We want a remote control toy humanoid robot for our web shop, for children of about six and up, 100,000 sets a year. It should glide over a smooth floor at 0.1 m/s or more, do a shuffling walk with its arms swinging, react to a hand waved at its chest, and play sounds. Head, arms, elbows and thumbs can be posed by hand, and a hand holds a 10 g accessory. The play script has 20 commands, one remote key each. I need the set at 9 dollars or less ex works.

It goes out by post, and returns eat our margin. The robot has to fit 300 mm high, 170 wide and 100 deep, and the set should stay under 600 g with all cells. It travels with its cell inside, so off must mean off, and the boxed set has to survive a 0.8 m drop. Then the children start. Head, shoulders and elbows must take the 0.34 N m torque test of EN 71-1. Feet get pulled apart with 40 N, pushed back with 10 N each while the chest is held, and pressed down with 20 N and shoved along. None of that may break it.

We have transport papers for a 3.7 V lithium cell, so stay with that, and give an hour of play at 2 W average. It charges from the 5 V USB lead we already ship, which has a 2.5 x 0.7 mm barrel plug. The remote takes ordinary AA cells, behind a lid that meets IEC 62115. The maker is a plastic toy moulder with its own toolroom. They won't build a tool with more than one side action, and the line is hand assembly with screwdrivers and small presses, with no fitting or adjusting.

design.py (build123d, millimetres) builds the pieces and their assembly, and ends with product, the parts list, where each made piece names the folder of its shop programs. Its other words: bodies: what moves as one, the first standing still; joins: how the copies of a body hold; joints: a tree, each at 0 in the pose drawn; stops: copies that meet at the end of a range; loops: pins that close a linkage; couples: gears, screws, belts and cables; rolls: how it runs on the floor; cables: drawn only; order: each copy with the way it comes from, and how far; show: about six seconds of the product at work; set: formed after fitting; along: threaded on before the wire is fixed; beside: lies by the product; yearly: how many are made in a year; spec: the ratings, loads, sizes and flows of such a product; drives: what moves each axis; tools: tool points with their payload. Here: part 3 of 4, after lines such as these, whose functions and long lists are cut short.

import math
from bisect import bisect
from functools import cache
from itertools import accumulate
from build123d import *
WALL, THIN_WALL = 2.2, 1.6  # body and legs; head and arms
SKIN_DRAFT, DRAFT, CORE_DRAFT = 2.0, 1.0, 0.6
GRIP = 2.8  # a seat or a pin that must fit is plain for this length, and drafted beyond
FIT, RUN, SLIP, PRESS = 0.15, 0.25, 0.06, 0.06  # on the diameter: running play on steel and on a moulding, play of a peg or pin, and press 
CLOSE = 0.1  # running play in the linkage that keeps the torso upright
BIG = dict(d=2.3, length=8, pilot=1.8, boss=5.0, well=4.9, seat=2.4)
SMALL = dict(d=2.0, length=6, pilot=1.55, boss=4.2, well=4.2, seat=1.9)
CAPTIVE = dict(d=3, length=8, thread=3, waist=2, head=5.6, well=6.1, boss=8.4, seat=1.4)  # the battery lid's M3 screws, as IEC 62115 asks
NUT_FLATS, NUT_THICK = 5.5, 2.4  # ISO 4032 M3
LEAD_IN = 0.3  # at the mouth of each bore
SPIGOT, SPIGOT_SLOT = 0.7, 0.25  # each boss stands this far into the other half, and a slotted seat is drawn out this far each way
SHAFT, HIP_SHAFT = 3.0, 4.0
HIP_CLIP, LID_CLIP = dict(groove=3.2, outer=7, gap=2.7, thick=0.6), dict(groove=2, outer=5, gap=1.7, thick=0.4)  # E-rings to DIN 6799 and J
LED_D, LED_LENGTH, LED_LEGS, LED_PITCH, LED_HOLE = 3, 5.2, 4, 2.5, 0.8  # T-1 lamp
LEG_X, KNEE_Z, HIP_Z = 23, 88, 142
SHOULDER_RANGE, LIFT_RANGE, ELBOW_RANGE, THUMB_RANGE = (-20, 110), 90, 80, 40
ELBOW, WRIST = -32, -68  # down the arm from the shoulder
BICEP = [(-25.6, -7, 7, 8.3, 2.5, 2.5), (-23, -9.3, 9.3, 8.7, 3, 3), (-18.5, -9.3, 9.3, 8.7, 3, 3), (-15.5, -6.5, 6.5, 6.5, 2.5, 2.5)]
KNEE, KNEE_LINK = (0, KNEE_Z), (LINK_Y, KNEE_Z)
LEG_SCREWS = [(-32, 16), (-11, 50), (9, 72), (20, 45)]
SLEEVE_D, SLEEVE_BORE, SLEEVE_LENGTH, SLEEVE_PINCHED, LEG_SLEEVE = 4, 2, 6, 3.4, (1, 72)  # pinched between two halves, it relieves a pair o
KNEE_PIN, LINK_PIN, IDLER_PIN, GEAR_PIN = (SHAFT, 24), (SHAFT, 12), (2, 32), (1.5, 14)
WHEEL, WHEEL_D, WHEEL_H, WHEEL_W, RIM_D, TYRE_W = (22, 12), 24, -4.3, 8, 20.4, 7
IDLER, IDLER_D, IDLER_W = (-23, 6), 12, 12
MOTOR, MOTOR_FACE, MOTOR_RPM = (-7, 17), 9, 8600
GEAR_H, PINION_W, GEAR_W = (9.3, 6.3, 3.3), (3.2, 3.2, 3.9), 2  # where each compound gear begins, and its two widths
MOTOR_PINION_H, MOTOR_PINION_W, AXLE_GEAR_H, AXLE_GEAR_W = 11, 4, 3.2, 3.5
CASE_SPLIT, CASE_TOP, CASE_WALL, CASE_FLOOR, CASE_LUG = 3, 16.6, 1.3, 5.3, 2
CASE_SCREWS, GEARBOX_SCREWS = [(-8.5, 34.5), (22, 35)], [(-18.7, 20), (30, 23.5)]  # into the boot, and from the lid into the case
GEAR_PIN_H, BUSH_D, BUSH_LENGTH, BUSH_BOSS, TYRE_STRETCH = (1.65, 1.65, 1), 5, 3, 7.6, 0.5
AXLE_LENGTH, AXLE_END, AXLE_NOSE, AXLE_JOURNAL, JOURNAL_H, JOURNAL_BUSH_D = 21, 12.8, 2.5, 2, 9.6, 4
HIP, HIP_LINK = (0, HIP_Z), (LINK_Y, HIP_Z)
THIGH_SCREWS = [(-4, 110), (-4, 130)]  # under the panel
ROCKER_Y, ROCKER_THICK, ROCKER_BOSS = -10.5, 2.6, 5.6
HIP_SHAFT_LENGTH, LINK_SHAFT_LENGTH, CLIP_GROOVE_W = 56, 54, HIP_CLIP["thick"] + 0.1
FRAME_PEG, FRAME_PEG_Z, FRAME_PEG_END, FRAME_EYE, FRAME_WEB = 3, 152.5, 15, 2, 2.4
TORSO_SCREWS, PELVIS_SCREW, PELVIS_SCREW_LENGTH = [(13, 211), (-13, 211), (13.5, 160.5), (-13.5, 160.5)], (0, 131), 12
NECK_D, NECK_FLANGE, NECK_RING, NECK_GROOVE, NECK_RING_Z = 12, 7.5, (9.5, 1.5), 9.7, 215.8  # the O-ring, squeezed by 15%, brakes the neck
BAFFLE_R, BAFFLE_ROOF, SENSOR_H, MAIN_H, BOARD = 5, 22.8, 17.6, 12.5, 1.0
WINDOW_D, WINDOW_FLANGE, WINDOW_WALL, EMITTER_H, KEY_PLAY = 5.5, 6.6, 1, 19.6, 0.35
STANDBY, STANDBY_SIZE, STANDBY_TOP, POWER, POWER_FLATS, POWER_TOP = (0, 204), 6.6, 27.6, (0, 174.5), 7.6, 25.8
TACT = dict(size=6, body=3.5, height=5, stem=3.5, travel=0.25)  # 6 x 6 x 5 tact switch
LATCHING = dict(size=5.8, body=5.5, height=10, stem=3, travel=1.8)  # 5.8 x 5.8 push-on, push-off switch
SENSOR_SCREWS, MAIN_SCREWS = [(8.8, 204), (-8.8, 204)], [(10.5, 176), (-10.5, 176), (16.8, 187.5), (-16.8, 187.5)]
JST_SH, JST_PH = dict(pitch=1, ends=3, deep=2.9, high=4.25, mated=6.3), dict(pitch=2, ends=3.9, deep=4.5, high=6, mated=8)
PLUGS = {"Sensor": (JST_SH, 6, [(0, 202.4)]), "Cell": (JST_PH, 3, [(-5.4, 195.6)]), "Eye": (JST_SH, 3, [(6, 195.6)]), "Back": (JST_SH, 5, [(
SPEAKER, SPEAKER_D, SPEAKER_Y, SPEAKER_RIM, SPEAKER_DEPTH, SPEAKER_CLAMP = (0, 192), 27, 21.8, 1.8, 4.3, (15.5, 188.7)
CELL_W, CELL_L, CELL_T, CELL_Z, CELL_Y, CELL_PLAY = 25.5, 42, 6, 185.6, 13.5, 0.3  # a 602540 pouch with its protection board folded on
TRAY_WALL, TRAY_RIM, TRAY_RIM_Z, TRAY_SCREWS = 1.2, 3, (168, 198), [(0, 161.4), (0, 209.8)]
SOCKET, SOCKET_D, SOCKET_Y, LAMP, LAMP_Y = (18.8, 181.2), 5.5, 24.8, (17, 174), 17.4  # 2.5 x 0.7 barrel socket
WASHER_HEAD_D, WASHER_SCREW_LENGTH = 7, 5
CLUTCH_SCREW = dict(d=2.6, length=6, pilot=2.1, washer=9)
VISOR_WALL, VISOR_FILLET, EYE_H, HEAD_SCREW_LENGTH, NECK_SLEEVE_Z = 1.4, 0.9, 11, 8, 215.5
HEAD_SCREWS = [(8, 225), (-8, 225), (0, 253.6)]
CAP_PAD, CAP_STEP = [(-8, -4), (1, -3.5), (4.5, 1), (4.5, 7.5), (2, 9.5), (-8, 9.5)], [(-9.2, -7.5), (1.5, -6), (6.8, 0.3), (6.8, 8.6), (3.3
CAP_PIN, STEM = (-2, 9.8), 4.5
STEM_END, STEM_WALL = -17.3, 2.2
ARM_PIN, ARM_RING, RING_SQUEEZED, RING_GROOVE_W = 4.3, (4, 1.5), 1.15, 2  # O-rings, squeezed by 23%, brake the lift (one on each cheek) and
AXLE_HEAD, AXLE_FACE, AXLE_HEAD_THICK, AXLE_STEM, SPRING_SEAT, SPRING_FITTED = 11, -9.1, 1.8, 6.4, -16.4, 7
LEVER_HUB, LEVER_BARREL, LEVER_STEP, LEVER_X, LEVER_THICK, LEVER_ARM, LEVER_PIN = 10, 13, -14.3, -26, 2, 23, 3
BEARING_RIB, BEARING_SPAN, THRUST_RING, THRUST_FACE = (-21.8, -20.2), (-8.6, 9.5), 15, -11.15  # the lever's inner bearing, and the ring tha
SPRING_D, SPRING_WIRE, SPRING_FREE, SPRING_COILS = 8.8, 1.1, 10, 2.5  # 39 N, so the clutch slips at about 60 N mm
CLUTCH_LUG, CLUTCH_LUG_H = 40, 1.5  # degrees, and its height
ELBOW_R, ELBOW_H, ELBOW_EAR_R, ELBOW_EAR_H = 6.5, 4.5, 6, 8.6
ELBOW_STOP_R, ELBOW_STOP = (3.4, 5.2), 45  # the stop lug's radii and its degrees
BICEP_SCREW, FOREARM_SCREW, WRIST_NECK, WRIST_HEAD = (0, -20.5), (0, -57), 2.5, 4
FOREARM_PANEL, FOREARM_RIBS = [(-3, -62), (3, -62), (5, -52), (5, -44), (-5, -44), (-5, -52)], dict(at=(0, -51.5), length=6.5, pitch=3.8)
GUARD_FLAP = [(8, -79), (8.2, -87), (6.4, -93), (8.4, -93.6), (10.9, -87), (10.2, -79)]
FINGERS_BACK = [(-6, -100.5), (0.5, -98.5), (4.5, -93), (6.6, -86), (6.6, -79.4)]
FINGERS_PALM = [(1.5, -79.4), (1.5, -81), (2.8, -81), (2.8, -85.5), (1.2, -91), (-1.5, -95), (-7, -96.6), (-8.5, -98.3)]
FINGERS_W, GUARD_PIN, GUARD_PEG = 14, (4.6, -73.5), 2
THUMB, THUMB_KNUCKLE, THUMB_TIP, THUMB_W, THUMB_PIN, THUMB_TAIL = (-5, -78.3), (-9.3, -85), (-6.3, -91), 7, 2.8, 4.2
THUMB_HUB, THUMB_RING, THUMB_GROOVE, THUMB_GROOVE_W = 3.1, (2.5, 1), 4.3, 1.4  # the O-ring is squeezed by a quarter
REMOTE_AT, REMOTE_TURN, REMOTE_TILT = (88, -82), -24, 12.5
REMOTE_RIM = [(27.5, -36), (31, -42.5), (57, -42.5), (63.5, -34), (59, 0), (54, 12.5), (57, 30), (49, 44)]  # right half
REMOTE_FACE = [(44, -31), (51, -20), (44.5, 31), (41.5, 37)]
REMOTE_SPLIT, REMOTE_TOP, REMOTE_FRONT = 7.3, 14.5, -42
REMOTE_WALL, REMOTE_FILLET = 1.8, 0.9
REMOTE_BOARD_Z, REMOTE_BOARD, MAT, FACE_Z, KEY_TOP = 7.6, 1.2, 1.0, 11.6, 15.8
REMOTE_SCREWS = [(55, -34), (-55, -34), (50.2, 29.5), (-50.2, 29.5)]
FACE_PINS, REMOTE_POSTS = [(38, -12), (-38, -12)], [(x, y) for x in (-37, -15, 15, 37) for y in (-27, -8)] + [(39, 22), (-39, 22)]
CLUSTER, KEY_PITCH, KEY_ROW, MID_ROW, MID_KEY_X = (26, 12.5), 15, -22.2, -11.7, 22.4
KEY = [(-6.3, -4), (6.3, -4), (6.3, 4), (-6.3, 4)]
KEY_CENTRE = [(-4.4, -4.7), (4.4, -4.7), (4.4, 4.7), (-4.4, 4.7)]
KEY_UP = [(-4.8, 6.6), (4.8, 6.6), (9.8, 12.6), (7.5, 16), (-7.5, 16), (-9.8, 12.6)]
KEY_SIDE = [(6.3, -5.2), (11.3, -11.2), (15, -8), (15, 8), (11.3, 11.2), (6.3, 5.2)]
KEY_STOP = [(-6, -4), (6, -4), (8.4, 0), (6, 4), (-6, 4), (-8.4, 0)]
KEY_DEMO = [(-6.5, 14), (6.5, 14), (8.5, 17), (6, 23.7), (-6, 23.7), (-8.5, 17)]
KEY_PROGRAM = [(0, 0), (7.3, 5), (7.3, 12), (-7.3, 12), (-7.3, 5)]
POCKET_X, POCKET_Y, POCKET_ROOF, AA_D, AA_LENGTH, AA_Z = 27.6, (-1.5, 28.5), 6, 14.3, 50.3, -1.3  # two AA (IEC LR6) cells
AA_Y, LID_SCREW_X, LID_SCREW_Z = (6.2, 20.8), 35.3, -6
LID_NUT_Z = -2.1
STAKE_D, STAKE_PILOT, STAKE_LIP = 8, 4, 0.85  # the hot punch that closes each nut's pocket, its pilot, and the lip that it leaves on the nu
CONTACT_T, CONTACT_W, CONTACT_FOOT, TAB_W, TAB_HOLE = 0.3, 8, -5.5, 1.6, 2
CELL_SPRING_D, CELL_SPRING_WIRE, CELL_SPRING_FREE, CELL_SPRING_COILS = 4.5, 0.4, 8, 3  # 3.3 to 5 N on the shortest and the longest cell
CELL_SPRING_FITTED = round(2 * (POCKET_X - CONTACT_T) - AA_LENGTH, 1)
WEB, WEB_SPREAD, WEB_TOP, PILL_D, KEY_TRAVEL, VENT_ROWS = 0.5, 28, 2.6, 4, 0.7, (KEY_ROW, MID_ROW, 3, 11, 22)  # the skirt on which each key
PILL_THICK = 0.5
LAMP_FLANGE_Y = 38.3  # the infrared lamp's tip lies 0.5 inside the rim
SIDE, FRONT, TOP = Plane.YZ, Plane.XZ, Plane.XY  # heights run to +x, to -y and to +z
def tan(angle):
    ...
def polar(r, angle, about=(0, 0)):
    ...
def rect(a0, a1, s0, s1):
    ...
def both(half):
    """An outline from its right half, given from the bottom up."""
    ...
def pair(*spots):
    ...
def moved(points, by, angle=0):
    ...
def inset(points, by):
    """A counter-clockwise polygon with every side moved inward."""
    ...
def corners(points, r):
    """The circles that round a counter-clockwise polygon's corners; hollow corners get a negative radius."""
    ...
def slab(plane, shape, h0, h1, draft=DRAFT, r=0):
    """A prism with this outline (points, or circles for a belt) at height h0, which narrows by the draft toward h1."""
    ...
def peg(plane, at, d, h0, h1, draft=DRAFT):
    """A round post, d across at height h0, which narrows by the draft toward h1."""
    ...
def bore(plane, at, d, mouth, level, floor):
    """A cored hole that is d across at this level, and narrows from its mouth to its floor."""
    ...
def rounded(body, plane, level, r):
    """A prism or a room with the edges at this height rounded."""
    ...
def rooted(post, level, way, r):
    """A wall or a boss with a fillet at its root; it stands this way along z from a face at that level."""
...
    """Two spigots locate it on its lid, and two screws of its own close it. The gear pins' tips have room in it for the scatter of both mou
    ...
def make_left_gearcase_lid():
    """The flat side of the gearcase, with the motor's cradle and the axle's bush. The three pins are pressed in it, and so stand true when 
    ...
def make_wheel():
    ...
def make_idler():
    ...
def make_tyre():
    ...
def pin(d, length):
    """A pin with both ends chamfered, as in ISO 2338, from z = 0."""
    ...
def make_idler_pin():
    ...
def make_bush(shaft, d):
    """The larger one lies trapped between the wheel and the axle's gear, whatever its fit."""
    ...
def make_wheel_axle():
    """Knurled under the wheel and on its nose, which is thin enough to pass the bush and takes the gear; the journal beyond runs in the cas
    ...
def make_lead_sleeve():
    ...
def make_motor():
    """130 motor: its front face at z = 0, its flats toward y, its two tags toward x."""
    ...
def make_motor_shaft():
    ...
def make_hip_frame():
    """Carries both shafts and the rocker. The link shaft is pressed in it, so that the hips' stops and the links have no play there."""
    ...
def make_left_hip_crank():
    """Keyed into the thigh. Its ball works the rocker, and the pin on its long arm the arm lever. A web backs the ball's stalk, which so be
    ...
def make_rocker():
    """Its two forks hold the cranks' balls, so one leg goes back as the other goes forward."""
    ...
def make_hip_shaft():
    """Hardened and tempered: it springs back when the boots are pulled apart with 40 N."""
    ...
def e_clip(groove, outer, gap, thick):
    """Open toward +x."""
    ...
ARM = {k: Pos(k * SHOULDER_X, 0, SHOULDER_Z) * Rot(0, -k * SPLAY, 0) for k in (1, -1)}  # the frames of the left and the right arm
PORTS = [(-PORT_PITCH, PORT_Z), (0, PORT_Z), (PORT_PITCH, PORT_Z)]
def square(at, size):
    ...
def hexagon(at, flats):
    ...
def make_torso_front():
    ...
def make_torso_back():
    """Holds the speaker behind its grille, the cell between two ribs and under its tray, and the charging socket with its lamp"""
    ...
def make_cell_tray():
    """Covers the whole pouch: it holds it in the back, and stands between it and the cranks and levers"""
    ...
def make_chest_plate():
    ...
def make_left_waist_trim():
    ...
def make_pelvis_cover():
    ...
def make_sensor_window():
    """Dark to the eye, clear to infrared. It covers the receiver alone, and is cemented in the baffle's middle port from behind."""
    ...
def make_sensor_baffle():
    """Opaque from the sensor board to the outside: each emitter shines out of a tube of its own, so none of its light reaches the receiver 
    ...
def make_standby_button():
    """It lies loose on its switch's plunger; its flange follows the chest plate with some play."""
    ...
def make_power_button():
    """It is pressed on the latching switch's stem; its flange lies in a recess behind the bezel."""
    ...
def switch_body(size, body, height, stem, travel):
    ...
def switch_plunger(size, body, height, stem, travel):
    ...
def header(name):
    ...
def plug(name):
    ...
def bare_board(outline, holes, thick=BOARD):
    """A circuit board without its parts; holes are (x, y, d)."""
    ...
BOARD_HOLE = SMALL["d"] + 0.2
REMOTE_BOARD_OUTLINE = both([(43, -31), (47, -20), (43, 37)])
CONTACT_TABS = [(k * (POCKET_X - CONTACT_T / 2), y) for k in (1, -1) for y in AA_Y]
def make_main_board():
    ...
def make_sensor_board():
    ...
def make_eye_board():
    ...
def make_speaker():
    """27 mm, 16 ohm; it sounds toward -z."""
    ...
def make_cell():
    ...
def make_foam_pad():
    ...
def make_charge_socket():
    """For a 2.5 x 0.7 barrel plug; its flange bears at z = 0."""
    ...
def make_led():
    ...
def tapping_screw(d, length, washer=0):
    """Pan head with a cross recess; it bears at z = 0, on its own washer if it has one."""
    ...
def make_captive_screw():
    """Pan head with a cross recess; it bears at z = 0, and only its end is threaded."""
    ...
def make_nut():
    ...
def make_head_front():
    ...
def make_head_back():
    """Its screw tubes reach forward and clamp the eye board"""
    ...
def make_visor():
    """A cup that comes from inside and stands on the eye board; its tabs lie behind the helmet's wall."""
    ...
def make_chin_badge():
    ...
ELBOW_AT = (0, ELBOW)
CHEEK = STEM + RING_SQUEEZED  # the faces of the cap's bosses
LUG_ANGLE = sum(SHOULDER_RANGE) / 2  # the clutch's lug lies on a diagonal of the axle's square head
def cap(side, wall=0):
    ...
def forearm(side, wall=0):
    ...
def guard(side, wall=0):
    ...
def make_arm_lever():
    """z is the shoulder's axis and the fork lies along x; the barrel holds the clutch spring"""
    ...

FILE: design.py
def make_shoulder_axle():
    """Its square head is keyed in the cap, and the spring presses it on the lever's hub"""
    end = SPRING_SEAT - SPRING_FITTED
    with BuildPart() as axle:
        add(slab(TOP, moved(square((0, 0), AXLE_HEAD), (0, 0), 45), AXLE_FACE, AXLE_FACE + AXLE_HEAD_THICK, 0, 2))
        add([peg(TOP, (0, 0), AXLE_STEM, AXLE_FACE, end, CORE_DRAFT), sector(TOP, (0, 0), 2, LEVER_HUB / 2 - 0.1, -CLUTCH_LUG / 2, CLUTCH_LUG / 2, AXLE_FACE - CLUTCH_LUG_H, AXLE_FACE)])
        cut(bore(TOP, (0, 0), CLUTCH_SCREW["pilot"], end - 1, end + GRIP, AXLE_FACE))
    return axle.part


def make_clutch_spring():
    with BuildPart() as spring:
        add(turned(rect(SPRING_D / 2 - SPRING_WIRE, SPRING_D / 2, 0, SPRING_FITTED)))
    return spring.part


def cap_half(side):
    key = AXLE_HEAD / 2 + 0.1
    pocket = slab(FRONT, rect(-10.5, AXLE_FACE + AXLE_HEAD_THICK + 1.3, -key - 1.1, key + 1.1), -2 * side, 15 * side, -CORE_DRAFT) - slab(FRONT, rect(-12, AXLE_FACE + AXLE_HEAD_THICK + 0.15, -key, key), -2.5 * side, 16 * side, CORE_DRAFT)
    with BuildPart() as half:
        add([cap(side), patch(cap, FRONT, side, CAP_STEP, 0.4), patch(cap, FRONT, side, CAP_PAD, 0.8)])
        hollow([cap(side, THIN_WALL)], pocket, peg(FRONT, (0, 0), 7.4, side * CHEEK, side * 15, -CORE_DRAFT), peg(FRONT, CAP_PIN, 3.8, -2 * side, 15 * side, -CORE_DRAFT))
        cut(peg(SIDE, (0, 0), LEVER_HUB + CLOSE, -12, AXLE_FACE, 0) & notch(FRONT, square((0, 0), -2 * THRUST_FACE), side, LEVER_HUB), steel="core")
        cut(notch(FRONT, rect(-STEM - 0.03, 14, -16, STEM + 0.03), side, STEM + 0.3), steel="core")  # the upper arm's slot, whose ends are its stops
        if side > 0:
            add([peg(FRONT, (0, 0), ARM_PIN, CHEEK, -CHEEK - SPIGOT, CORE_DRAFT), peg(FRONT, CAP_PIN, 1.8, 0, -GRIP, 0)])
            cut(bore(FRONT, (0, 0), SMALL["pilot"], -CHEEK - 1, GRIP - CHEEK, 10.5))
        else:
            cut(gripping(FRONT, CAP_PIN, 1.8 + SLIP, 0, -8), peg(FRONT, (0, 0), ARM_PIN - 0.1, 0, -CHEEK - SPIGOT, 0))
            screw_wells(FRONT, [(0, 0)], side, SMALL, seat=CHEEK + SMALL["seat"])
    return half.part


@cache
def make_left_cap_front():
    return cap_half(1)


@cache
def make_left_cap_back():
    return cap_half(-1)


@cache
def biceps(side, wall=0):
    return hull(SIDE, BICEP, side, wall, soft=1.5, count=10)


def eye_bore(reach=6):
    return peg(FRONT, (0, 0), ARM_PIN + CLOSE, -STEM - 0.5, reach, -CORE_DRAFT)


def upper_arm_half(side):
    """The same on both arms: the biceps and the elbow's knuckle. The outer half also has the whole stem, with its closed eye in the shoulder cap, so no seam crosses what bears on the stops."""
    swept, hollow_w = (ELBOW_RANGE + ELBOW_STOP) / 2, STEM - STEM_WALL
    with BuildPart() as half:
        add([biceps(side), slab(SIDE, [(*ELBOW_AT, ELBOW_R), (0, ELBOW + 7, 4.4)], 0, side * ELBOW_H)])
        if side > 0:
            ribs = [slab(SIDE, rect(*sorted((k * (STEM - 1.3), k * (STEM - 0.2))), BICEP[0][0], STEM_END + 1), -2, 12, -CORE_DRAFT) for k in (1, -1)]  # carry the stem on through the biceps
            hollow([biceps(side, THIN_WALL)], *bosses(SIDE, [BICEP_SCREW], side, SMALL), *ribs)
            add([slab(FRONT, [(0, 0, STEM), (0, STEM_END - 1, STEM)], -6, 6, 0) & spindle(SIDE, rect(-STEM, STEM, STEM_END, 6), -6, 6, 0, CORE_DRAFT), *spigots(SIDE, [BICEP_SCREW], side, SMALL)])
            cut(slab(SIDE, rect(-hollow_w, hollow_w, STEM_END + STEM_WALL, -STEM), -STEM - 1, hollow_w, CORE_DRAFT, 0.8), steel="core")
            cut(eye_bore())
        else:
            tie = slab(SIDE, moved(rect(-2.4, 2.4, -5, -2), BICEP_SCREW), 2, -12, -CORE_DRAFT)  # joins the screw's tube to the wall
            hollow([biceps(side, THIN_WALL)], *tubes(SIDE, [BICEP_SCREW], side, SMALL), tie)
            cut(slab(SIDE, rect(-STEM - 0.06, STEM + 0.06, STEM_END - 0.06, BICEP[-1][0] + 1), 1, -STEM - 0.05, CORE_DRAFT) & notch(SIDE, rect(-9, 9, ELBOW, BICEP[-1][0] - 0.1), side, STEM + 0.5), steel="core")
            screw_wells(SIDE, [BICEP_SCREW], side, SMALL)
        cut(peg(SIDE, ELBOW_AT, ARM_PIN + RUN, side * (ELBOW_H + 0.1), -side, -CORE_DRAFT), peg(SIDE, ELBOW_AT, ARM_PIN - 0.1 + 2 * RING_SQUEEZED, -RING_GROOVE_W / 2, RING_GROOVE_W / 2, 0), steel="core")
        cut(sector(SIDE, ELBOW_AT, ELBOW_STOP_R[0] - 0.2, ELBOW_STOP_R[1] + 0.2, -90 - swept, -90 + swept, side * (ELBOW_H - 2.4), side * 6), steel="cavity")
    return half.part


@cache
def make_upper_arm_outer():
    return upper_arm_half(1)


@cache
def make_upper_arm_inner():
    return upper_arm_half(-1)


def o_ring(inside, cord):
    with BuildPart() as ring:
        Torus((inside + cord) / 2, cord / 2)
    return ring.part


def forearm_half(side):
    inside, lug = ELBOW_H + 0.15, -90 + (ELBOW_RANGE - ELBOW_STOP) / 2
    with BuildPart() as half:
        add([forearm(side), slab(SIDE, [(*ELBOW_AT, ELBOW_EAR_R), (0, ELBOW - 9, ELBOW_EAR_R - 0.5)], side * (inside - 1), side * ELBOW_EAR_H)])
        add([patch(forearm, SIDE, side, FOREARM_PANEL, 0.6), *slant_ribs(forearm, 0.6, **FOREARM_RIBS)] if side > 0 else [])
        hollow([forearm(side, THIN_WALL)], *(bosses if side > 0 else tubes)(SIDE, [FOREARM_SCREW], side, SMALL))
        cut(notch(SIDE, rect(-ELBOW_R - 0.2, ELBOW_R + 0.2, ELBOW - 7.6, ELBOW + 8), side, inside), slab(SIDE, rect(-WRIST_NECK - 0.1, WRIST_NECK + 0.1, WRIST - 1, WRIST + 3), -side, side * (WRIST_NECK + 0.05), 0), steel="core")
        add(sector(SIDE, ELBOW_AT, *ELBOW_STOP_R, lug, lug + ELBOW_STOP, side * inside, side * (inside - 2.2)))
        if side > 0:
            add([peg(SIDE, ELBOW_AT, ARM_PIN, inside, -inside, CORE_DRAFT), *spigots(SIDE, [FOREARM_SCREW], side, SMALL)])
            cut(bore(SIDE, ELBOW_AT, SMALL["pilot"], -6, GRIP - inside, inside + 1), peg(SIDE, ELBOW_AT, 7, ELBOW_EAR_H - 0.8, 10, 0))
        else:
            screw_wells(SIDE, [FOREARM_SCREW], side, SMALL)
            screw_wells(SIDE, [ELBOW_AT], side, SMALL, seat=ELBOW_H + SMALL["seat"])
    return half.part


@cache
def make_left_forearm_outer():
    return forearm_half(1)


@cache
def make_left_forearm_inner():
    return forearm_half(-1)


THUMB_STOPS = [moved([(k * 1.7, THUMB_TAIL)], THUMB, angle)[0] for k, angle in ((-1, 0), (1, -THUMB_RANGE))]


def guard_half(side):
    """The same on both hands. It traps the fingers and the thumb, and its T-head is trapped in the forearm."""
    root, cheek = FINGERS_PALM[0], THUMB_W / 2 + 0.1
    with BuildPart() as half:
        add([guard(side), slab(FRONT, GUARD_FLAP, 0, side * 7.8, r=0.5)])
        add([slab(FRONT, rect(-WRIST_NECK, WRIST_NECK, WRIST - 1, WRIST + 2.5), 0, side * WRIST_NECK, 0), slab(FRONT, rect(-WRIST_HEAD, WRIST_HEAD, WRIST + 1.9, WRIST + 3.4), 0, side * WRIST_HEAD)])
        hollow([guard(side, THIN_WALL)], slab(FRONT, rect(root[0], 10, root[1] + 0.1, root[1] + 1.1), -2 * side, side * 12, -CORE_DRAFT),
               slab(FRONT, [(*THUMB_STOPS[0], 0.8), (THUMB_STOPS[0][0] - 4, THUMB_STOPS[0][1], 0.8)], -2 * side, side * 12, -CORE_DRAFT),
               slab(FRONT, [(*THUMB_STOPS[1], 0.8), (root[0] + 1.1, root[1] + 1, 0.8)], -2 * side, side * 12, -CORE_DRAFT), peg(FRONT, THUMB, 5, side * cheek, side * 12, -CORE_DRAFT), peg(FRONT, GUARD_PIN, 4.2, -2 * side, side * 12, -CORE_DRAFT))
        cut(notch(FRONT, rect(FINGERS_PALM[2][0] - 0.05, FINGERS_BACK[-1][0] + 0.05, -85, root[1] - 0.6), side, FINGERS_W / 2 + 0.1),
            notch(FRONT, rect(-14, THUMB[0] + THUMB_HUB + 0.25, -86, THUMB[1] + 2.05), side, cheek), steel="core")
        if side > 0:
            add([gripping(FRONT, THUMB, THUMB_PIN, cheek, -cheek), *[peg(FRONT, at, GUARD_PEG, h, h - GRIP + 0.3, 0) for at, h in ((THUMB, -cheek), (GUARD_PIN, 0))]])
        else:
            cut(*[gripping(FRONT, at, GUARD_PEG + SLIP, h + 0.1, -7.2) for at, h in ((THUMB, -cheek), (GUARD_PIN, 0))])
    return half.part


@cache
def make_hand_guard_pins():
    return guard_half(1)


@cache
def make_hand_guard_sockets():
    return guard_half(-1)


def make_fingers():
    """Four curled fingers in one moulding."""
    pitch = FINGERS_W / 4
    with BuildPart() as fingers:
        add(slab(FRONT, FINGERS_BACK + FINGERS_PALM, -FINGERS_W, FINGERS_W, 0, 0.4) & spindle(SIDE, rect(-FINGERS_W / 2 - 0.08, FINGERS_W / 2 + 0.08, -105, -75), -9, 7, FINGERS_BACK[0][0], CORE_DRAFT))
        floor = [(x - 0.7, z + 0.8) for x, z in FINGERS_BACK[:3]]
        groove = [(-9.5, floor[0][1] - 0.1), (-9.5, -104), (9, -104), (9, -86), (6.2, -86), *floor[::-1]]
        cut(*[slab(FRONT, groove, -FINGERS_W, FINGERS_W, 0) & slab(SIDE, rect(k * pitch - 0.45, k * pitch + 0.45, -106, -80), -10, 10, -CORE_DRAFT) for k in (-1, 0, 1)], steel="cavity")
    return fingers.part

def make_thumb():
    """Its tail lies between two ribs of the guard, and an O-ring in its hub brakes it."""
    floor = THUMB_W / 2 - THUMB_GROOVE_W
    with BuildPart() as thumb:
        add([spindle(FRONT, shape, -THUMB_W / 2, THUMB_W / 2) for shape in ([(*THUMB, THUMB_HUB), (*THUMB_KNUCKLE, 2)], [(*THUMB_KNUCKLE, 2.15), (*THUMB_TIP, 1.6)], [(*THUMB, 0.85), (THUMB[0], THUMB[1] + THUMB_TAIL + 0.4, 0.85)])])
        cut(peg(FRONT, THUMB, THUMB_PIN + FIT, floor, -THUMB_W, -CORE_DRAFT), steel="core")
        cut(peg(FRONT, THUMB, THUMB_GROOVE, floor, THUMB_W, 0))
    return thumb.part


# ================================================================ remote
FLOOR = Plane((0, REMOTE_FRONT, 0), (1, 0, 0), (0, math.sin(math.radians(REMOTE_TILT)), math.cos(math.radians(REMOTE_TILT))))  # it lies on its front edge and on the lid
KEYS = ([KEY_DEMO, KEY_PROGRAM, moved(KEY_STOP, (0, MID_ROW))] + [moved(KEY, (k * MID_KEY_X, MID_ROW)) for k in (1, -1)] + [moved(KEY, (k * KEY_PITCH, KEY_ROW)) for k in range(-2, 3)]
        + [moved(key, at, angle) for at in pair(CLUSTER) for key, angle in ((KEY_CENTRE, 0), (KEY_UP, 0), (KEY_UP, 180), (KEY_SIDE, 0), (KEY_SIDE, 180))])
KEY_CENTRES = [(round(sum(x for x, _ in key) / len(key), 1), round(sum(y for _, y in key) / len(key), 1)) for key in KEYS]
MAT_Z = REMOTE_BOARD_Z + REMOTE_BOARD
LID_SCREWS = [(k * LID_SCREW_X, sum(POCKET_Y) / 2) for k in (1, -1)]


def pocket_outline(grow=0):
    return rect(-POCKET_X - grow, POCKET_X + grow, POCKET_Y[0] - grow, POCKET_Y[1] + grow)


def below_floor(lift):
    return slab(FLOOR, rect(-70, 70, -10, 100), lift, -20, 0)


def remote_room(side, wall):
    floor = REMOTE_TOP - wall * 0.9 if side > 0 else wall
    return rounded(slab(TOP, inset(both(REMOTE_RIM), wall), REMOTE_SPLIT - side, floor, SKIN_DRAFT, 2), TOP, floor, REMOTE_FILLET)


def emitter_notch():
    return peg(FRONT, (0, REMOTE_SPLIT), LED_D + 0.1, -LAMP_FLANGE_Y - 1, -47, 0)


@cache
def make_remote_top():
    edge = REMOTE_TOP - 1.5
    with BuildPart() as top:
        add([slab(TOP, both(REMOTE_RIM), REMOTE_SPLIT, edge, SKIN_DRAFT, 3), slab(TOP, inset(both(REMOTE_RIM), 0.8), edge, REMOTE_TOP, 40, 2.4)])
        hollow([remote_room(1, REMOTE_WALL)], *bosses(TOP.offset(REMOTE_SPLIT), REMOTE_SCREWS, 1, SMALL))
        add(spigots(TOP.offset(REMOTE_SPLIT), REMOTE_SCREWS, 1, SMALL))
        cut(slab(TOP, inset(both(REMOTE_FACE), -0.12), FACE_Z, REMOTE_TOP + 1, 0, 1.6))
        cut(emitter_notch(), steel="core")
    return top.part


@cache
def remote_bottom_moulding():
    """Its hump is the box for two AA cells, and tilts the keys toward the player"""
    split = TOP.offset(REMOTE_SPLIT)
    box, hump = slab(TOP, pocket_outline(THIN_WALL), REMOTE_BOARD_Z, 0.5, -CORE_DRAFT, 1.5), slab(TOP, pocket_outline(THIN_WALL + 0.6), 0.5, -22, CORE_DRAFT, 2) - below_floor(THIN_WALL)
    with BuildPart() as bottom:
        add([slab(TOP, both(REMOTE_RIM), REMOTE_SPLIT, 0, SKIN_DRAFT, 3), *[rooted(post, 0, -1, REMOTE_FILLET) for post in (hump, *[peg(TOP, at, CAPTIVE["boss"], LID_SCREW_Z, 0.5, -DRAFT) for at in LID_SCREWS])],
             slab(TOP, moved(rect(-LID_SCREW_X, LID_SCREW_X, -0.7, 0.7), (0, LID_SCREWS[0][1])), LID_SCREW_Z + 1, 0.5, -DRAFT)])
        hollow([remote_room(-1, REMOTE_WALL)], *tubes(split, REMOTE_SCREWS, -1, SMALL))
        add([rooted(box, REMOTE_WALL, 1, REMOTE_FILLET), *[rooted(peg(TOP, at, 2.2, REMOTE_BOARD_Z, 1, -DRAFT), REMOTE_WALL, 1, REMOTE_FILLET / 2) for at in REMOTE_POSTS]])
        add([slab(TOP, rect(-3, 3, LAMP_FLANGE_Y - 1.2, LAMP_FLANGE_Y - 0.05), REMOTE_SPLIT - 0.3, 1, -CORE_DRAFT), slab(TOP, rect(-0.6, 0.6, LAMP_FLANGE_Y - 1, 43), REMOTE_SPLIT - 2, 1, -CORE_DRAFT)])  # behind and under the lamp's flange
        cut(rounded(slab(TOP, pocket_outline(), POCKET_ROOF, -22, -CORE_DRAFT, 1.2), TOP, POCKET_ROOF, REMOTE_FILLET),
            *[slab(TOP, rect(-POCKET_X, POCKET_X, y - CONTACT_W / 2 - 0.2, y + CONTACT_W / 2 + 0.2), POCKET_ROOF, AA_Z, -CORE_DRAFT) for y in AA_Y], steel="cavity")  # the contacts reach up to the roof
        cut(*[slab(TOP, hexagon(at, flats), z, top, 0) for at in LID_SCREWS for flats, z, top in ((NUT_FLATS - PRESS, LID_NUT_Z, 1), (NUT_FLATS + LEAD_IN, LID_NUT_Z + NUT_THICK, 3))], steel="core")
        cut(*[peg(TOP, at, d, top, LID_SCREW_Z - 1, -CORE_DRAFT) for at in LID_SCREWS for d, top in ((CAPTIVE["d"] + 0.3, LID_NUT_Z), (LID_CLIP["outer"] + 0.8, LID_SCREW_Z + LID_CLIP["thick"] + 0.3))])
        cut(*[slab(TOP, moved(rect(-0.85, 0.15, -1, 1), at, 0 if at[0] > 0 else 180), POCKET_ROOF - 1, 9, 0) for at in CONTACT_TABS])
        cut(emitter_notch(), steel="core")
        screw_wells(split, REMOTE_SCREWS, -1, SMALL, datum=REMOTE_SCREWS[0])
    return bottom.part


@cache
def make_remote_bottom():
    """The rim of each nut's pocket is heat-staked over the nut, so that the lid's screw can't push it out"""
    nut_top = LID_NUT_Z + NUT_THICK
    with BuildPart() as bottom:
        add(remote_bottom_moulding())
        add([peg(TOP, at, STAKE_D, nut_top, nut_top + STAKE_LIP, 0) for at in LID_SCREWS])
        cut(*[peg(TOP, at, d, z, REMOTE_WALL + 1, 0) for at in LID_SCREWS for d, z in ((STAKE_D, nut_top + STAKE_LIP), (STAKE_PILOT, nut_top))])
    return bottom.part


def make_remote_lid():
    """Its ribs keep the cells in place, and its cups hide the screws' heads. A clip on each screw's waist keeps it in the lid"""
    ends = LID_SCREW_X + CAPTIVE["boss"] / 2 + 1.3
    with BuildPart() as lid:
        add(slab(TOP, rect(-ends, ends, POCKET_Y[0] - 2, POCKET_Y[1] + 2), -5, -22, 0, 3) & below_floor(THIN_WALL))
        add([peg(TOP, at, CAPTIVE["boss"], LID_SCREW_Z, -18, -CORE_DRAFT) for at in LID_SCREWS] + [slab(TOP, rect(x - 0.5, x + 0.5, POCKET_Y[0] + 4, POCKET_Y[1] - 0.5), AA_Z - AA_D / 2 - 0.25, -20, -CORE_DRAFT) for x in (-15, 15)])
        cut(below_floor(0))
        screw_wells(TOP, LID_SCREWS, -1, CAPTIVE, seat=CAPTIVE["seat"] - LID_SCREW_Z)
    return lid.part


def make_remote_face():
    with BuildPart() as face:
        add([slab(TOP, both(REMOTE_FACE), FACE_Z, REMOTE_TOP - 0.6, 0, 1.5), slab(TOP, inset(both(REMOTE_FACE), -1.4), FACE_Z, REMOTE_TOP - 0.9 * REMOTE_WALL, 0, 2)])
        add(slab(TOP, inset(REMOTE_BOARD_OUTLINE, 0.4), FACE_Z, MAT_Z + MAT - 0.1, 0, 2) - slab(TOP, inset(REMOTE_BOARD_OUTLINE, 1.6), 0, 20, 0, 1))  # presses the mat's edge on the board
        add([peg(TOP, at, 2, REMOTE_BOARD_Z - 0.8, FACE_Z, -CORE_DRAFT) for at in FACE_PINS])
        cut(*[slab(TOP, inset(key, -0.2), FACE_Z - 0.5, KEY_TOP, 0, 1.1) for key in KEYS])
    return face.part


def make_key_mat():
    """Twenty keys of 40 Shore A, each on a sloping skirt that buckles at about 3 N; grooves let the air out. It is moulded onto a carbon pill under each key."""
    top, wall = MAT_Z + WEB_TOP, WEB / math.cos(math.radians(WEB_SPREAD))
    inner = lambda key, by=0: [(x, y, r - wall + by) for x, y, r in corners(key, 1)]
    room = lambda key: slab(TOP, inner(key), top, MAT_Z + 0.6, -WEB_SPREAD) + slab(TOP, inner(key, (WEB_TOP - 0.6) * tan(WEB_SPREAD)), MAT_Z + 0.6, MAT_Z - 1, 0)
    with BuildPart() as mat:
        add(slab(TOP, REMOTE_BOARD_OUTLINE, MAT_Z, MAT_Z + MAT, 0, 1))
        add([slab(TOP, key, top, end, draft, 1) for key in KEYS for end, draft in ((KEY_TOP, CORE_DRAFT), (MAT_Z + MAT, -WEB_SPREAD))])
        cut(*[room(key) - peg(TOP, at, PILL_D, MAT_Z + KEY_TRAVEL + PILL_THICK, top + 1, 0) for key, at in zip(KEYS, KEY_CENTRES)], steel="core")
        cut(*[slab(TOP, rect(-38, 38, y - 0.6, y + 0.6), MAT_Z - 1, MAT_Z + 0.3, 0) for y in VENT_ROWS])
        cut(*[peg(TOP, at, 2.2, 0, 20, 0) for at in FACE_PINS])
    return mat.part


def make_key_pill():
    """Carbon-filled silicone; it bridges the two lands under its key"""
    with BuildPart() as pill:
        Cylinder(PILL_D / 2, PILL_THICK, align=(Align.CENTER, Align.CENTER, Align.MIN))
    return pill.part


def make_remote_board():
    return bare_board(REMOTE_BOARD_OUTLINE, [(*at, BOARD_HOLE) for at in FACE_PINS] + [(*at, TAB_HOLE) for at in CONTACT_TABS], REMOTE_BOARD)


CONTACT_HALF = [(CONTACT_FOOT, CONTACT_W / 2), (POCKET_ROOF - 0.1, CONTACT_W / 2), (POCKET_ROOF - 0.1, TAB_W / 2), (MAT_Z - 0.1, TAB_W / 2)]
CONTACT_OUTLINE = [(x, -y) for x, y in CONTACT_HALF] + CONTACT_HALF[::-1]


def make_cell_contact():
    """x runs up the plate to the tab that is soldered in the board"""
    with BuildPart() as contact:
        with BuildSketch():
            Polygon(*CONTACT_OUTLINE, align=None)
        extrude(amount=CONTACT_T)
    return contact.part


def make_cell_spring():
    """Soldered on the plate at each cell's minus end"""
    with BuildPart() as spring:
        add(turned(rect(CELL_SPRING_D / 2 - CELL_SPRING_WIRE, CELL_SPRING_D / 2, 0, CELL_SPRING_FITTED)))
    return spring.part


def make_aa_cell():
    with BuildPart() as cell:
        add(turned([(0, 0), (6.75, 0), (AA_D / 2, 0.5), (AA_D / 2, 48.6), (6.75, 49.1), (2.55, 49.1), (2.55, AA_LENGTH), (0, AA_LENGTH)]))
    return cell.part


# ================================================================ the right side's own mouldings
def make_right_waist_trim():
    return mirror(make_left_waist_trim(), Plane.YZ)


def make_right_hip_crank():
    return mirror(make_left_hip_crank(), Plane.YZ)


def make_right_thigh_outer():
    return mirror(make_left_thigh_outer(), Plane.YZ)


def make_right_thigh_inner():
    return mirror(make_left_thigh_inner(), Plane.YZ)


def make_right_thigh_panel():
    return mirror(make_left_thigh_panel(), Plane.YZ)


def make_right_lower_leg_outer():
    return mirror(make_left_lower_leg_outer(), Plane.YZ)


def make_right_lower_leg_inner():
    return mirror(make_left_lower_leg_inner(), Plane.YZ)


def make_right_gearcase():
    return mirror(make_left_gearcase(), Plane.YZ)


def make_right_gearcase_lid():
    return mirror(make_left_gearcase_lid(), Plane.YZ)


def make_right_cap_front():
    return mirror(make_left_cap_front(), Plane.YZ)


def make_right_cap_back():
    return mirror(make_left_cap_back(), Plane.YZ)


def make_right_forearm_outer():
    return mirror(make_left_forearm_outer(), Plane.YZ)


def make_right_forearm_inner():
    return mirror(make_left_forearm_inner(), Plane.YZ)


# ================================================================ where the copies stand; k is 1 on the robot's left and -1 on its right
SIDES = {1: "left", -1: "right"}
LEG = {k: Pos(k * LEG_X, 0, 0) for k in SIDES}
SHARED_ARM = {1: ARM[1], -1: ARM[-1] * Rot(0, 0, 180)}  # pieces that are alike on both arms
REMOTE = Pos(*REMOTE_AT, 0) * Rot(0, 0, REMOTE_TURN) * Pos(0, REMOTE_FRONT, 0) * Rot(REMOTE_TILT, 0, 0) * Pos(0, -REMOTE_FRONT, 0)


def in_leg(k, at, h, way=1, angle=0):
    """z points outward (way 1) or inward, and x stands at this angle from +y."""
    return Plane((k * (LEG_X + h), *at), (0, *polar(1, angle)), (k * way, 0, 0)).location


def in_torso(at, h, way=1):
    """z points forward (way 1) or back."""
    return Plane((at[0], -h, at[1]), (1, 0, 0), (0, -way, 0)).location


def in_arm(k, at, h, way=1, angle=-90):
    return ARM[k] * Plane((k * h, *at), (0, *polar(1, angle)), (k * way, 0, 0)).location


def in_remote(at, z, way=1):
    return REMOTE * Plane((*at, z), (1, 0, 0), (0, 0, way)).location


def on_main_board(name):
    return [in_torso(at, MAIN_H - BOARD, -1) for at in PLUGS[name][2]]


CELL_BAYS = [REMOTE * Plane((way * (CONTACT_T - POCKET_X), y, AA_Z), (0, 0, 1), (way, 0, 0)).location for y, way in zip(AA_Y, (1, -1))]  # from each minus plate; the cells lie head to tail

if __name__ == "__main__":
    big_screw, small_screw = (tapping_screw(screw["d"], screw["length"]) for screw in (BIG, SMALL))
    pelvis_screw, head_screw = tapping_screw(BIG["d"], PELVIS_SCREW_LENGTH), tapping_screw(SMALL["d"], HEAD_SCREW_LENGTH)
    washer_screw = tapping_screw(BIG["d"], WASHER_SCREW_LENGTH, WASHER_HEAD_D)
    clutch_screw = tapping_screw(CLUTCH_SCREW["d"], CLUTCH_SCREW["length"], CLUTCH_SCREW["washer"])
    knee_pin, link_pin, gear_pin, idler_pin = pin(*KNEE_PIN), pin(*LINK_PIN), pin(*GEAR_PIN), make_idler_pin()
    link, motor, motor_shaft, pinion, gear, axle_gear = make_leg_link(), make_motor(), make_motor_shaft(), make_motor_pinion(), make_compound_gear(), make_axle_gear()
    wheel, tyre, idler, wheel_axle, bush, clip = make_wheel(), make_tyre(), make_idler(), make_wheel_axle(), make_bush(SHAFT, BUSH_D), e_clip(**HIP_CLIP)
    lever, axle, spring, fingers, thumb = make_arm_lever(), make_shoulder_axle(), make_clutch_spring(), make_fingers(), make_thumb()
    arm_ring, thumb_ring, sleeve = o_ring(*ARM_RING), o_ring(*THUMB_RING), make_lead_sleeve()
    contact, cell_spring, aa_cell, pill, led = make_cell_contact(), make_cell_spring(), make_aa_cell(), make_key_pill(), make_led()
    third_gear, lid_screw, lid_clip, nut, mesh = make_third_gear(), make_captive_screw(), e_clip(**LID_CLIP), make_nut(), mesh_angles()
    sockets, plugs = {name: header(name) for name in PLUGS}, {name: plug(name) for name in PLUGS}
    assembly = Compound(children=[
        Location() * make_torso_front(),  # Torso front-1
        Location() * make_torso_back(),  # Torso back-1
        Location() * make_chest_plate(),  # Chest plate-1
        Location() * make_left_waist_trim(),  # Left waist trim-1
        Location() * make_right_waist_trim(),  # Right waist trim-1
        Location() * make_pelvis_cover(),  # Pelvis cover-1
        Location() * make_sensor_window(),  # Sensor window-1
        Location() * make_sensor_baffle(),  # Sensor baffle-1
        in_torso((0, 0), SENSOR_H - BOARD) * make_sensor_board(),  # Sensor board-1
        in_torso((0, 0), MAIN_H - BOARD) * make_main_board(),  # Main board-1
        in_torso(STANDBY, SENSOR_H) * switch_body(**TACT),  # Key switch-1
        in_torso(STANDBY, SENSOR_H) * switch_plunger(**TACT),  # Key plunger-1
        in_torso(POWER, MAIN_H) * switch_body(**LATCHING),  # Power switch-1
        in_torso(POWER, MAIN_H) * switch_plunger(**LATCHING),  # Power plunger-1
        *[in_torso(at, EMITTER_H) * led for at in PORTS[::2]],  # Emitter
        *[place * sockets["Sensor"] for place in on_main_board("Sensor")],  # Sensor socket
        *[place * plugs["Sensor"] for place in on_main_board("Sensor")],  # Sensor plug
        *[place * sockets["Cell"] for place in on_main_board("Cell")],  # Cell socket
        *[place * plugs["Cell"] for place in on_main_board("Cell")],  # Cell plug
        *[place * sockets["Eye"] for place in on_main_board("Eye")],  # Eye socket
        *[place * plugs["Eye"] for place in on_main_board("Eye")],  # Eye plug
        *[place * sockets["Back"] for place in on_main_board("Back")],  # Back socket
        *[place * plugs["Back"] for place in on_main_board("Back")],  # Back plug
        *[place * sockets["Motor"] for place in on_main_board("Motor")],  # Motor socket
        *[place * plugs["Motor"] for place in on_main_board("Motor")],  # Motor plug
        Location() * make_standby_button(),  # Standby button-1
        Location() * make_power_button(),  # Power button-1
        *[in_torso(at, h - BOARD, -1) * small_screw for spots, h in ((SENSOR_SCREWS, SENSOR_H), (MAIN_SCREWS, MAIN_H)) for at in spots],  # Board screw
        in_torso(SPEAKER, -SPEAKER_Y) * make_speaker(),  # Speaker-1
        *[in_torso(at, SPEAKER_RIM - SPEAKER_Y) * washer_screw for at in pair(SPEAKER_CLAMP)],  # Speaker screw
        in_torso(SPEAKER, -CELL_Y - CELL_T / 2, -1) * make_foam_pad(),  # Foam pad-1
        Pos(0, CELL_Y, CELL_Z) * make_cell(),  # Lithium cell-1
        Location() * make_cell_tray(),  # Cell tray-1
        *[in_torso(at, CELL_T / 2 - CELL_Y + TRAY_WALL) * small_screw for at in TRAY_SCREWS],  # Tray screw
        in_torso(SOCKET, -SOCKET_Y, -1) * make_charge_socket(),  # Charge socket-1
        in_torso(LAMP, 1 - LAMP_Y, -1) * led,  # Charge lamp-1
        *[in_torso(at, -BIG["seat"], -1) * big_screw for at in TORSO_SCREWS],  # Torso screw
        in_torso(PELVIS_SCREW, -FRAME_EYE - 1.8, -1) * pelvis_screw,  # Pelvis screw-1
        Location() * make_head_front(),  # Head front-1
        Location() * make_head_back(),  # Head back-1
        Location() * make_visor(),  # Visor-1
        Location() * make_chin_badge(),  # Chin badge-1
        in_torso((0, 0), EYE_H - BOARD) * make_eye_board(),  # Eye board-1
        *[in_torso(at, EYE_H - BOARD - 1.6, -1) * head_screw for at in HEAD_SCREWS],  # Head screw
        Pos(0, 0, NECK_RING_Z) * o_ring(*NECK_RING),  # Neck ring-1
        *[Pos(at) * sleeve for at in [(k * LEG_X, *LEG_SLEEVE) for k in SIDES] + [(0, 0, NECK_SLEEVE_Z)]],  # Lead sleeve
        Location() * make_hip_frame(),  # Hip frame-1
        in_leg(1, HIP, -LEG_X - HIP_SHAFT_LENGTH / 2) * make_hip_shaft(),  # Hip shaft-1
        in_leg(1, HIP_LINK, -LEG_X - LINK_SHAFT_LENGTH / 2) * pin(SHAFT, LINK_SHAFT_LENGTH),  # Link shaft-1
        *[in_leg(k, HIP, 0.1) * clip for k in SIDES],  # Hip clip
        Location() * make_left_hip_crank(),  # Left hip crank-1
        Location() * make_right_hip_crank(),  # Right hip crank-1
        in_torso(HIP, -ROCKER_Y) * make_rocker(),  # Rocker-1
        in_torso(HIP, ROCKER_THICK / 2 + 0.15 - ROCKER_Y) * washer_screw,  # Rocker screw-1
        LEG[1] * make_left_thigh_outer(),  # Left thigh outer-1
        LEG[1] * make_left_thigh_inner(),  # Left thigh inner-1
        LEG[1] * make_left_thigh_panel(),  # Left thigh panel-1
        LEG[-1] * make_right_thigh_outer(),  # Right thigh outer-1
        LEG[-1] * make_right_thigh_inner(),  # Right thigh inner-1
        LEG[-1] * make_right_thigh_panel(),  # Right thigh panel-1
        *[in_leg(k, at, BIG["seat"]) * big_screw for k in SIDES for at in THIGH_SCREWS],  # Thigh screw
        *[in_leg(k, KNEE, -KNEE_PIN[1] / 2) * knee_pin for k in SIDES],  # Knee pin
        *[in_leg(k, KNEE_LINK, 0, angle=90) * link for k in SIDES],  # Leg link
        *[in_leg(k, KNEE_LINK, -LINK_PIN[1] / 2) * link_pin for k in SIDES],  # Link pin
        LEG[1] * make_left_lower_leg_outer(),  # Left lower leg outer-1
        LEG[1] * make_left_lower_leg_inner(),  # Left lower leg inner-1
        LEG[-1] * make_right_lower_leg_outer(),  # Right lower leg outer-1
        LEG[-1] * make_right_lower_leg_inner(),  # Right lower leg inner-1
        *[in_leg(k, at, -BIG["seat"], -1) * big_screw for k in SIDES for at in LEG_SCREWS],  # Leg screw
        LEG[1] * make_left_gearcase(),  # Left gearcase-1
        LEG[1] * make_left_gearcase_lid(),  # Left gearcase lid-1
        LEG[-1] * make_right_gearcase(),  # Right gearcase-1
        LEG[-1] * make_right_gearcase_lid(),  # Right gearcase lid-1
        *[in_leg(k, at, CASE_SPLIT - CASE_WALL, -1) * big_screw for k in SIDES for at in CASE_SCREWS],  # Gearcase screw
        *[in_leg(k, at, CASE_SPLIT - SMALL["seat"], -1) * small_screw for k in SIDES for at in GEARBOX_SCREWS],  # Gearbox screw
        *[in_leg(k, MOTOR, MOTOR_FACE, angle=90) * motor for k in SIDES],  # Motor
        *[in_leg(k, MOTOR, MOTOR_FACE) * motor_shaft for k in SIDES],  # Motor shaft
        *[in_leg(k, MOTOR, MOTOR_PINION_H, angle=mesh[0]) * pinion for k in SIDES],  # Motor pinion
        *[in_leg(k, at, h, angle=angle) * gear for k in SIDES for at, h, angle in zip(GEARS[:2], GEAR_H, mesh[1:])],  # Compound gear
        *[in_leg(k, GEARS[2], GEAR_H[2], angle=mesh[3]) * third_gear for k in SIDES],  # Third gear
        *[in_leg(k, at, h) * gear_pin for k in SIDES for at, h in zip(GEARS, GEAR_PIN_H)],  # Gear pin
        *[in_leg(k, WHEEL, AXLE_GEAR_H, angle=mesh[4]) * axle_gear for k in SIDES],  # Axle gear
        *[in_leg(k, WHEEL, AXLE_END, -1) * wheel_axle for k in SIDES],  # Wheel axle
        *[in_leg(k, WHEEL, BUSH_H) * bush for k in SIDES],  # Axle bush
        *[in_leg(k, WHEEL, JOURNAL_H) * make_bush(AXLE_JOURNAL, JOURNAL_BUSH_D) for k in SIDES],  # Journal bush
        *[in_leg(k, WHEEL, WHEEL_H) * wheel for k in SIDES],  # Wheel
        *[in_leg(k, WHEEL, WHEEL_H) * tyre for k in SIDES],  # Tyre
        *[in_leg(k, IDLER, 0) * idler for k in SIDES],  # Idler
        *[in_leg(k, IDLER, -IDLER_PIN[1] / 2) * idler_pin for k in SIDES],  # Idler pin
        *[in_arm(k, (0, 0), 0) * lever for k in SIDES],  # Arm lever
        *[in_arm(k, (0, 0), 0, angle=LUG_ANGLE - 90) * axle for k in SIDES],  # Shoulder axle
        *[in_arm(k, (0, 0), SPRING_SEAT, -1) * spring for k in SIDES],  # Clutch spring
        *[in_arm(k, (0, 0), SPRING_SEAT - SPRING_FITTED, -1) * clutch_screw for k in SIDES],  # Clutch screw
        ARM[1] * make_left_cap_front(),  # Left cap front-1
        ARM[1] * make_left_cap_back(),  # Left cap back-1
        ARM[-1] * make_right_cap_front(),  # Right cap front-1
        ARM[-1] * make_right_cap_back(),  # Right cap back-1
        *[ARM[k] * in_torso((0, 0), -CHEEK - SMALL["seat"], -1) * small_screw for k in SIDES],  # Cap screw
        *[SHARED_ARM[k] * make_upper_arm_outer() for k in SIDES],  # Upper arm outer
        *[SHARED_ARM[k] * make_upper_arm_inner() for k in SIDES],  # Upper arm inner
        *[ARM[k] * in_torso((0, 0), side * (STEM + CHEEK) / 2) * arm_ring for k in SIDES for side in (1, -1)],  # Lift ring
        *[in_arm(k, ELBOW_AT, 0) * arm_ring for k in SIDES],  # Elbow ring
        *[in_arm(k, BICEP_SCREW, -SMALL["seat"], -1) * small_screw for k in SIDES],  # Upper arm screw
        ARM[1] * make_left_forearm_outer(),  # Left forearm outer-1
        ARM[1] * make_left_forearm_inner(),  # Left forearm inner-1
        ARM[-1] * make_right_forearm_outer(),  # Right forearm outer-1
        ARM[-1] * make_right_forearm_inner(),  # Right forearm inner-1
        *[in_arm(k, at, -h, -1) * small_screw for k in SIDES for at, h in ((ELBOW_AT, ELBOW_H + SMALL["seat"]), (FOREARM_SCREW, SMALL["seat"]))],  # Forearm screw
        *[SHARED_ARM[k] * make_hand_guard_pins() for k in SIDES],  # Hand guard pins
        *[SHARED_ARM[k] * make_hand_guard_sockets() for k in SIDES],  # Hand guard sockets
        *[SHARED_ARM[k] * fingers for k in SIDES],  # Fingers
        *[SHARED_ARM[k] * thumb for k in SIDES],  # Thumb
        *[SHARED_ARM[k] * in_torso(THUMB, (THUMB_W - THUMB_GROOVE_W) / 2) * thumb_ring for k in SIDES],  # Thumb ring
        REMOTE * make_remote_top(),  # Remote top-1
        REMOTE * make_remote_bottom(),  # Remote bottom-1
        REMOTE * make_remote_face(),  # Remote face-1
        REMOTE * make_key_mat(),  # Key mat-1
        *[in_remote(at, MAT_Z + KEY_TRAVEL) * pill for at in KEY_CENTRES],  # Key pill
        in_remote((0, 0), REMOTE_BOARD_Z) * make_remote_board(),  # Remote board-1
        REMOTE * in_torso((0, REMOTE_SPLIT), -LAMP_FLANGE_Y, -1) * led,  # Infrared lamp-1
        *[REMOTE * Plane((math.copysign(POCKET_X, x), y, 0), (0, 0, 1), (-x, 0, 0)).location * contact for x, y in CONTACT_TABS],  # Cell contact
        *[place * cell_spring for place in CELL_BAYS],  # Cell spring
        *[place * Pos(0, 0, CELL_SPRING_FITTED) * aa_cell for place in CELL_BAYS],  # AA cell
        REMOTE * make_remote_lid(),  # Remote lid-1
        *[in_remote(at, REMOTE_SPLIT - SMALL["seat"], -1) * small_screw for at in REMOTE_SCREWS],  # Remote screw
        *[in_remote(at, LID_SCREW_Z - CAPTIVE["seat"], -1) * lid_screw for at in LID_SCREWS],  # Lid screw
        *[in_remote(at, LID_SCREW_Z) * lid_clip for at in LID_SCREWS],  # Lid clip
        *[in_remote(at, LID_NUT_Z) * nut for at in LID_SCREWS],  # Lid nut
    ])


# ================================================================ the product
WHITE, BLUE, BLACK, NATURAL = "#f1f0ee plastic", "#1746a8 plastic", "#1b1b1d plastic", "#ece7d8 plastic"
ACETAL = "acetal (POM)"
MADE = [
    ("ABS", WHITE, ["Torso front", "Torso back", "Head front", "Head back", "Upper arm outer", "Upper arm inner", "Fingers", "Thumb", "Remote top", "Remote bottom", "Remote lid"]),
    ("ABS", WHITE, [f"{side} {part} {half}" for side in ("Left", "Right") for part in ("thigh", "lower leg", "forearm") for half in ("outer", "inner")]),
    ("ABS", BLUE, [f"{side} {part}" for side in ("Left", "Right") for part in ("waist trim", "thigh panel", "cap front", "cap back")]),
    ("ABS", BLUE, ["Hand guard pins", "Hand guard sockets", "Standby button", "Power button", "Chin badge"]),
    ("ABS", "chrome", ["Chest plate"]),
    ("ABS", "#cfcecd plastic", ["Pelvis cover"]),
    ("ABS", "#77797f plastic", ["Remote face"]),
    ("ABS", BLACK, ["Hip frame", "Cell tray", "Sensor baffle", "Left gearcase", "Right gearcase", "Left gearcase lid", "Right gearcase lid"]),
    ("PC", "#0c0c10 plastic", ["Visor", "Sensor window"]),
    (ACETAL, NATURAL, ["Left hip crank", "Right hip crank", "Rocker", "Arm lever", "Shoulder axle", "Motor pinion", "Compound gear", "Third gear", "Axle gear", "Wheel", "Idler"]),
    (ACETAL, BLACK, ["Leg link"]),
    ("TPE", "#9a9a9a rubber", ["Tyre"]),
    ("silicone", "black rubber", ["Key mat"]),
    ("foam", "black rubber", ["Foam pad"]),
    ("cold-heading steel C10C", "nickel", ["Wheel axle", "Idler pin"]),
    ("bolt steel 23MnB4", "nickel", ["Hip shaft"]),
    ("spring steel", "steel", ["Clutch spring"]),
    ("spring steel", "nickel", ["Cell spring"]),
    ("brass C260", "nickel", ["Cell contact"]),
    ("FR4", "#1c7a3c plastic", ["Main board", "Sensor board", "Eye board", "Remote board"])]
STAKED = ["Remote bottom"]

MOTOR_UNIT = f"brushed DC motor 130, 3.7 V, {MOTOR_RPM} rpm, 4.5 ohm, 0.82 A stalled, with a knurled shaft and 100 nF across its tags"
SWITCH_UNIT, LATCHING_UNIT = "tact switch 6 x 6 x 5, 50 mA", "latching push switch 5.8 x 5.8, two poles, 30 V 0.1 A"
WASHER_SCREW = {"bought": "washer-head tapping screw 2.3 x 5", "material": "steel", "finish": "zinc steel", "threads": [{"male": True, "d": BIG["d"], "pitch": -1.0, "from": [0, 0, 0], "to": [0, 0, -WASHER_SCREW_LENGTH]}]}
BOUGHT = {
    **{f"{place} screw": {"bought": "TAPPING 2.3x8"} for place in ("Torso", "Thigh", "Leg", "Gearcase")},
    **{f"{place} screw": {"bought": "TAPPING 2x6"} for place in ("Board", "Tray", "Gearbox", "Cap", "Upper arm", "Forearm", "Remote")},
    **{f"{place} screw": WASHER_SCREW for place in ("Speaker", "Rocker")},
    **{f"{name} {part}": {"bought": f"JST {'PH' if kind is JST_PH else 'SH'} {what}, {ways} ways, {2 if kind is JST_PH else 1} A", "material": "PA6", "finish": NATURAL, "grams": round(0.03 * ways * kind["pitch"], 2)}
       for name, (kind, ways, _) in PLUGS.items() for part, what in (("socket", "top-entry header"), ("plug", "crimp housing"))},
    **{name: {"bought": f"ISO2338 {d:g}x{length}"} for name, (d, length) in (("Knee pin", KNEE_PIN), ("Link pin", LINK_PIN), ("Gear pin", GEAR_PIN))},
    **{f"{place} ring": {"bought": f"ORING {inside}x{cord}"} for place, (inside, cord) in (("Lift", ARM_RING), ("Elbow", ARM_RING), ("Thumb", THUMB_RING), ("Neck", NECK_RING))},
    "Clutch screw": {**WASHER_SCREW, "bought": "washer-head tapping screw 2.6 x 6", "threads": [{"male": True, "d": CLUTCH_SCREW["d"], "pitch": -1.1, "from": [0, 0, 0], "to": [0, 0, -CLUTCH_SCREW["length"]]}]},
    "Lid screw": {"bought": "captive pan-head screw M3 x 8, cross recess, waisted shank", "material": "steel", "finish": "zinc steel",
                  "threads": [{"male": True, "d": CAPTIVE["d"], "pitch": 0.5, "from": [0, 0, CAPTIVE["thread"] - CAPTIVE["length"]], "to": [0, 0, -CAPTIVE["length"]]}]},
    "Lid nut": {"bought": "ISO4032 M3"},
    "Lid clip": {"bought": "E-clip 2, JIS B 2805", "material": "spring steel", "finish": "blackened steel", "grams": 0.04},
    "Key pill": {"bought": f"conductive carbon pill {PILL_D} x {PILL_THICK}, 100 ohm", "material": "silicone", "finish": "black rubber", "grams": 0.008},
    "Pelvis screw": {"bought": f"TAPPING 2.3x{PELVIS_SCREW_LENGTH}"},
    "Head screw": {"bought": f"TAPPING 2x{HEAD_SCREW_LENGTH}"},
    "Link shaft": {"bought": f"hardened and ground shaft {SHAFT:g} x {LINK_SHAFT_LENGTH}", "material": "bearing steel 100Cr6", "finish": "steel", "grams": 3},
    "Lead sleeve": {"bought": f"silicone cable sleeve {SLEEVE_BORE} x {SLEEVE_D} x {SLEEVE_LENGTH}", "material": "silicone", "finish": "black rubber", "grams": 0.07},
    "Hip clip": {"bought": "E-clip 3.2, DIN 6799", "material": "spring steel", "finish": "blackened steel", "grams": 0.11},
    "Motor": {"bought": MOTOR_UNIT, "material": "steel", "finish": "zinc steel", "grams": 17},
    "Motor shaft": {"bought": MOTOR_UNIT, "material": "steel", "finish": "steel", "grams": 0.8},
    "Key switch": {"bought": SWITCH_UNIT, "material": "PA6", "finish": BLACK, "grams": 0.2},
    "Key plunger": {"bought": SWITCH_UNIT, "material": "PA6", "finish": BLACK, "grams": 0.05},
    "Power switch": {"bought": LATCHING_UNIT, "material": "PA6", "finish": BLACK, "grams": 0.35},
    "Power plunger": {"bought": LATCHING_UNIT, "material": "PA6", "finish": NATURAL, "grams": 0.06},
    "Speaker": {"bought": "speaker 27 mm, 16 ohm, 0.5 W", "material": "steel", "finish": "zinc steel", "grams": 5},
    "Lithium cell": {"bought": "lithium polymer cell 602540, 3.7 V 600 mAh, with protection board and thermistor", "material": "aluminium", "finish": "aluminium", "grams": 13},
    "Charge socket": {"bought": "DC socket 2.5 x 0.7, 5 V 0.5 A", "material": "PA6", "finish": BLACK, "grams": 0.5},
    "Charge lamp": {"bought": "LED 3", "finish": "#d02020 plastic"},
    **{name: {"bought": "LED 3", "finish": "#3a3550 plastic"} for name in ("Infrared lamp", "Emitter")},  # 940 nm
    "Axle bush": {"bought": "oil-filled sintered bronze bush 3 x 5 x 3", "material": "bronze", "finish": "bronze", "grams": 0.25},
    "Journal bush": {"bought": "oil-filled sintered bronze bush 2 x 4 x 3", "material": "bronze", "finish": "bronze", "grams": 0.19},
    "AA cell": {"bought": "CELL AA", "grams": 23}}


def copies(k, *names, each=1):
    """That side's copies of these pieces; a name that begins with * is a left or a right piece."""
    return [f"{SIDES[k].title()} {name[1:]}-1" if name[0] == "*" else f"{name}-{each * (k < 0) + i + 1}" for name in names for i in range(each)]


def numbered(name, last, first=1):
    return [f"{name}-{i}" for i in range(first, last + 1)]


def hinge(name, on, moves, at, axis, span=None, **more):
    return {"name": name, "type": "hinge", "on": on, "moves": moves, "at": list(at), "axis": list(axis), **({"range": list(span)} if span else {}), **more}
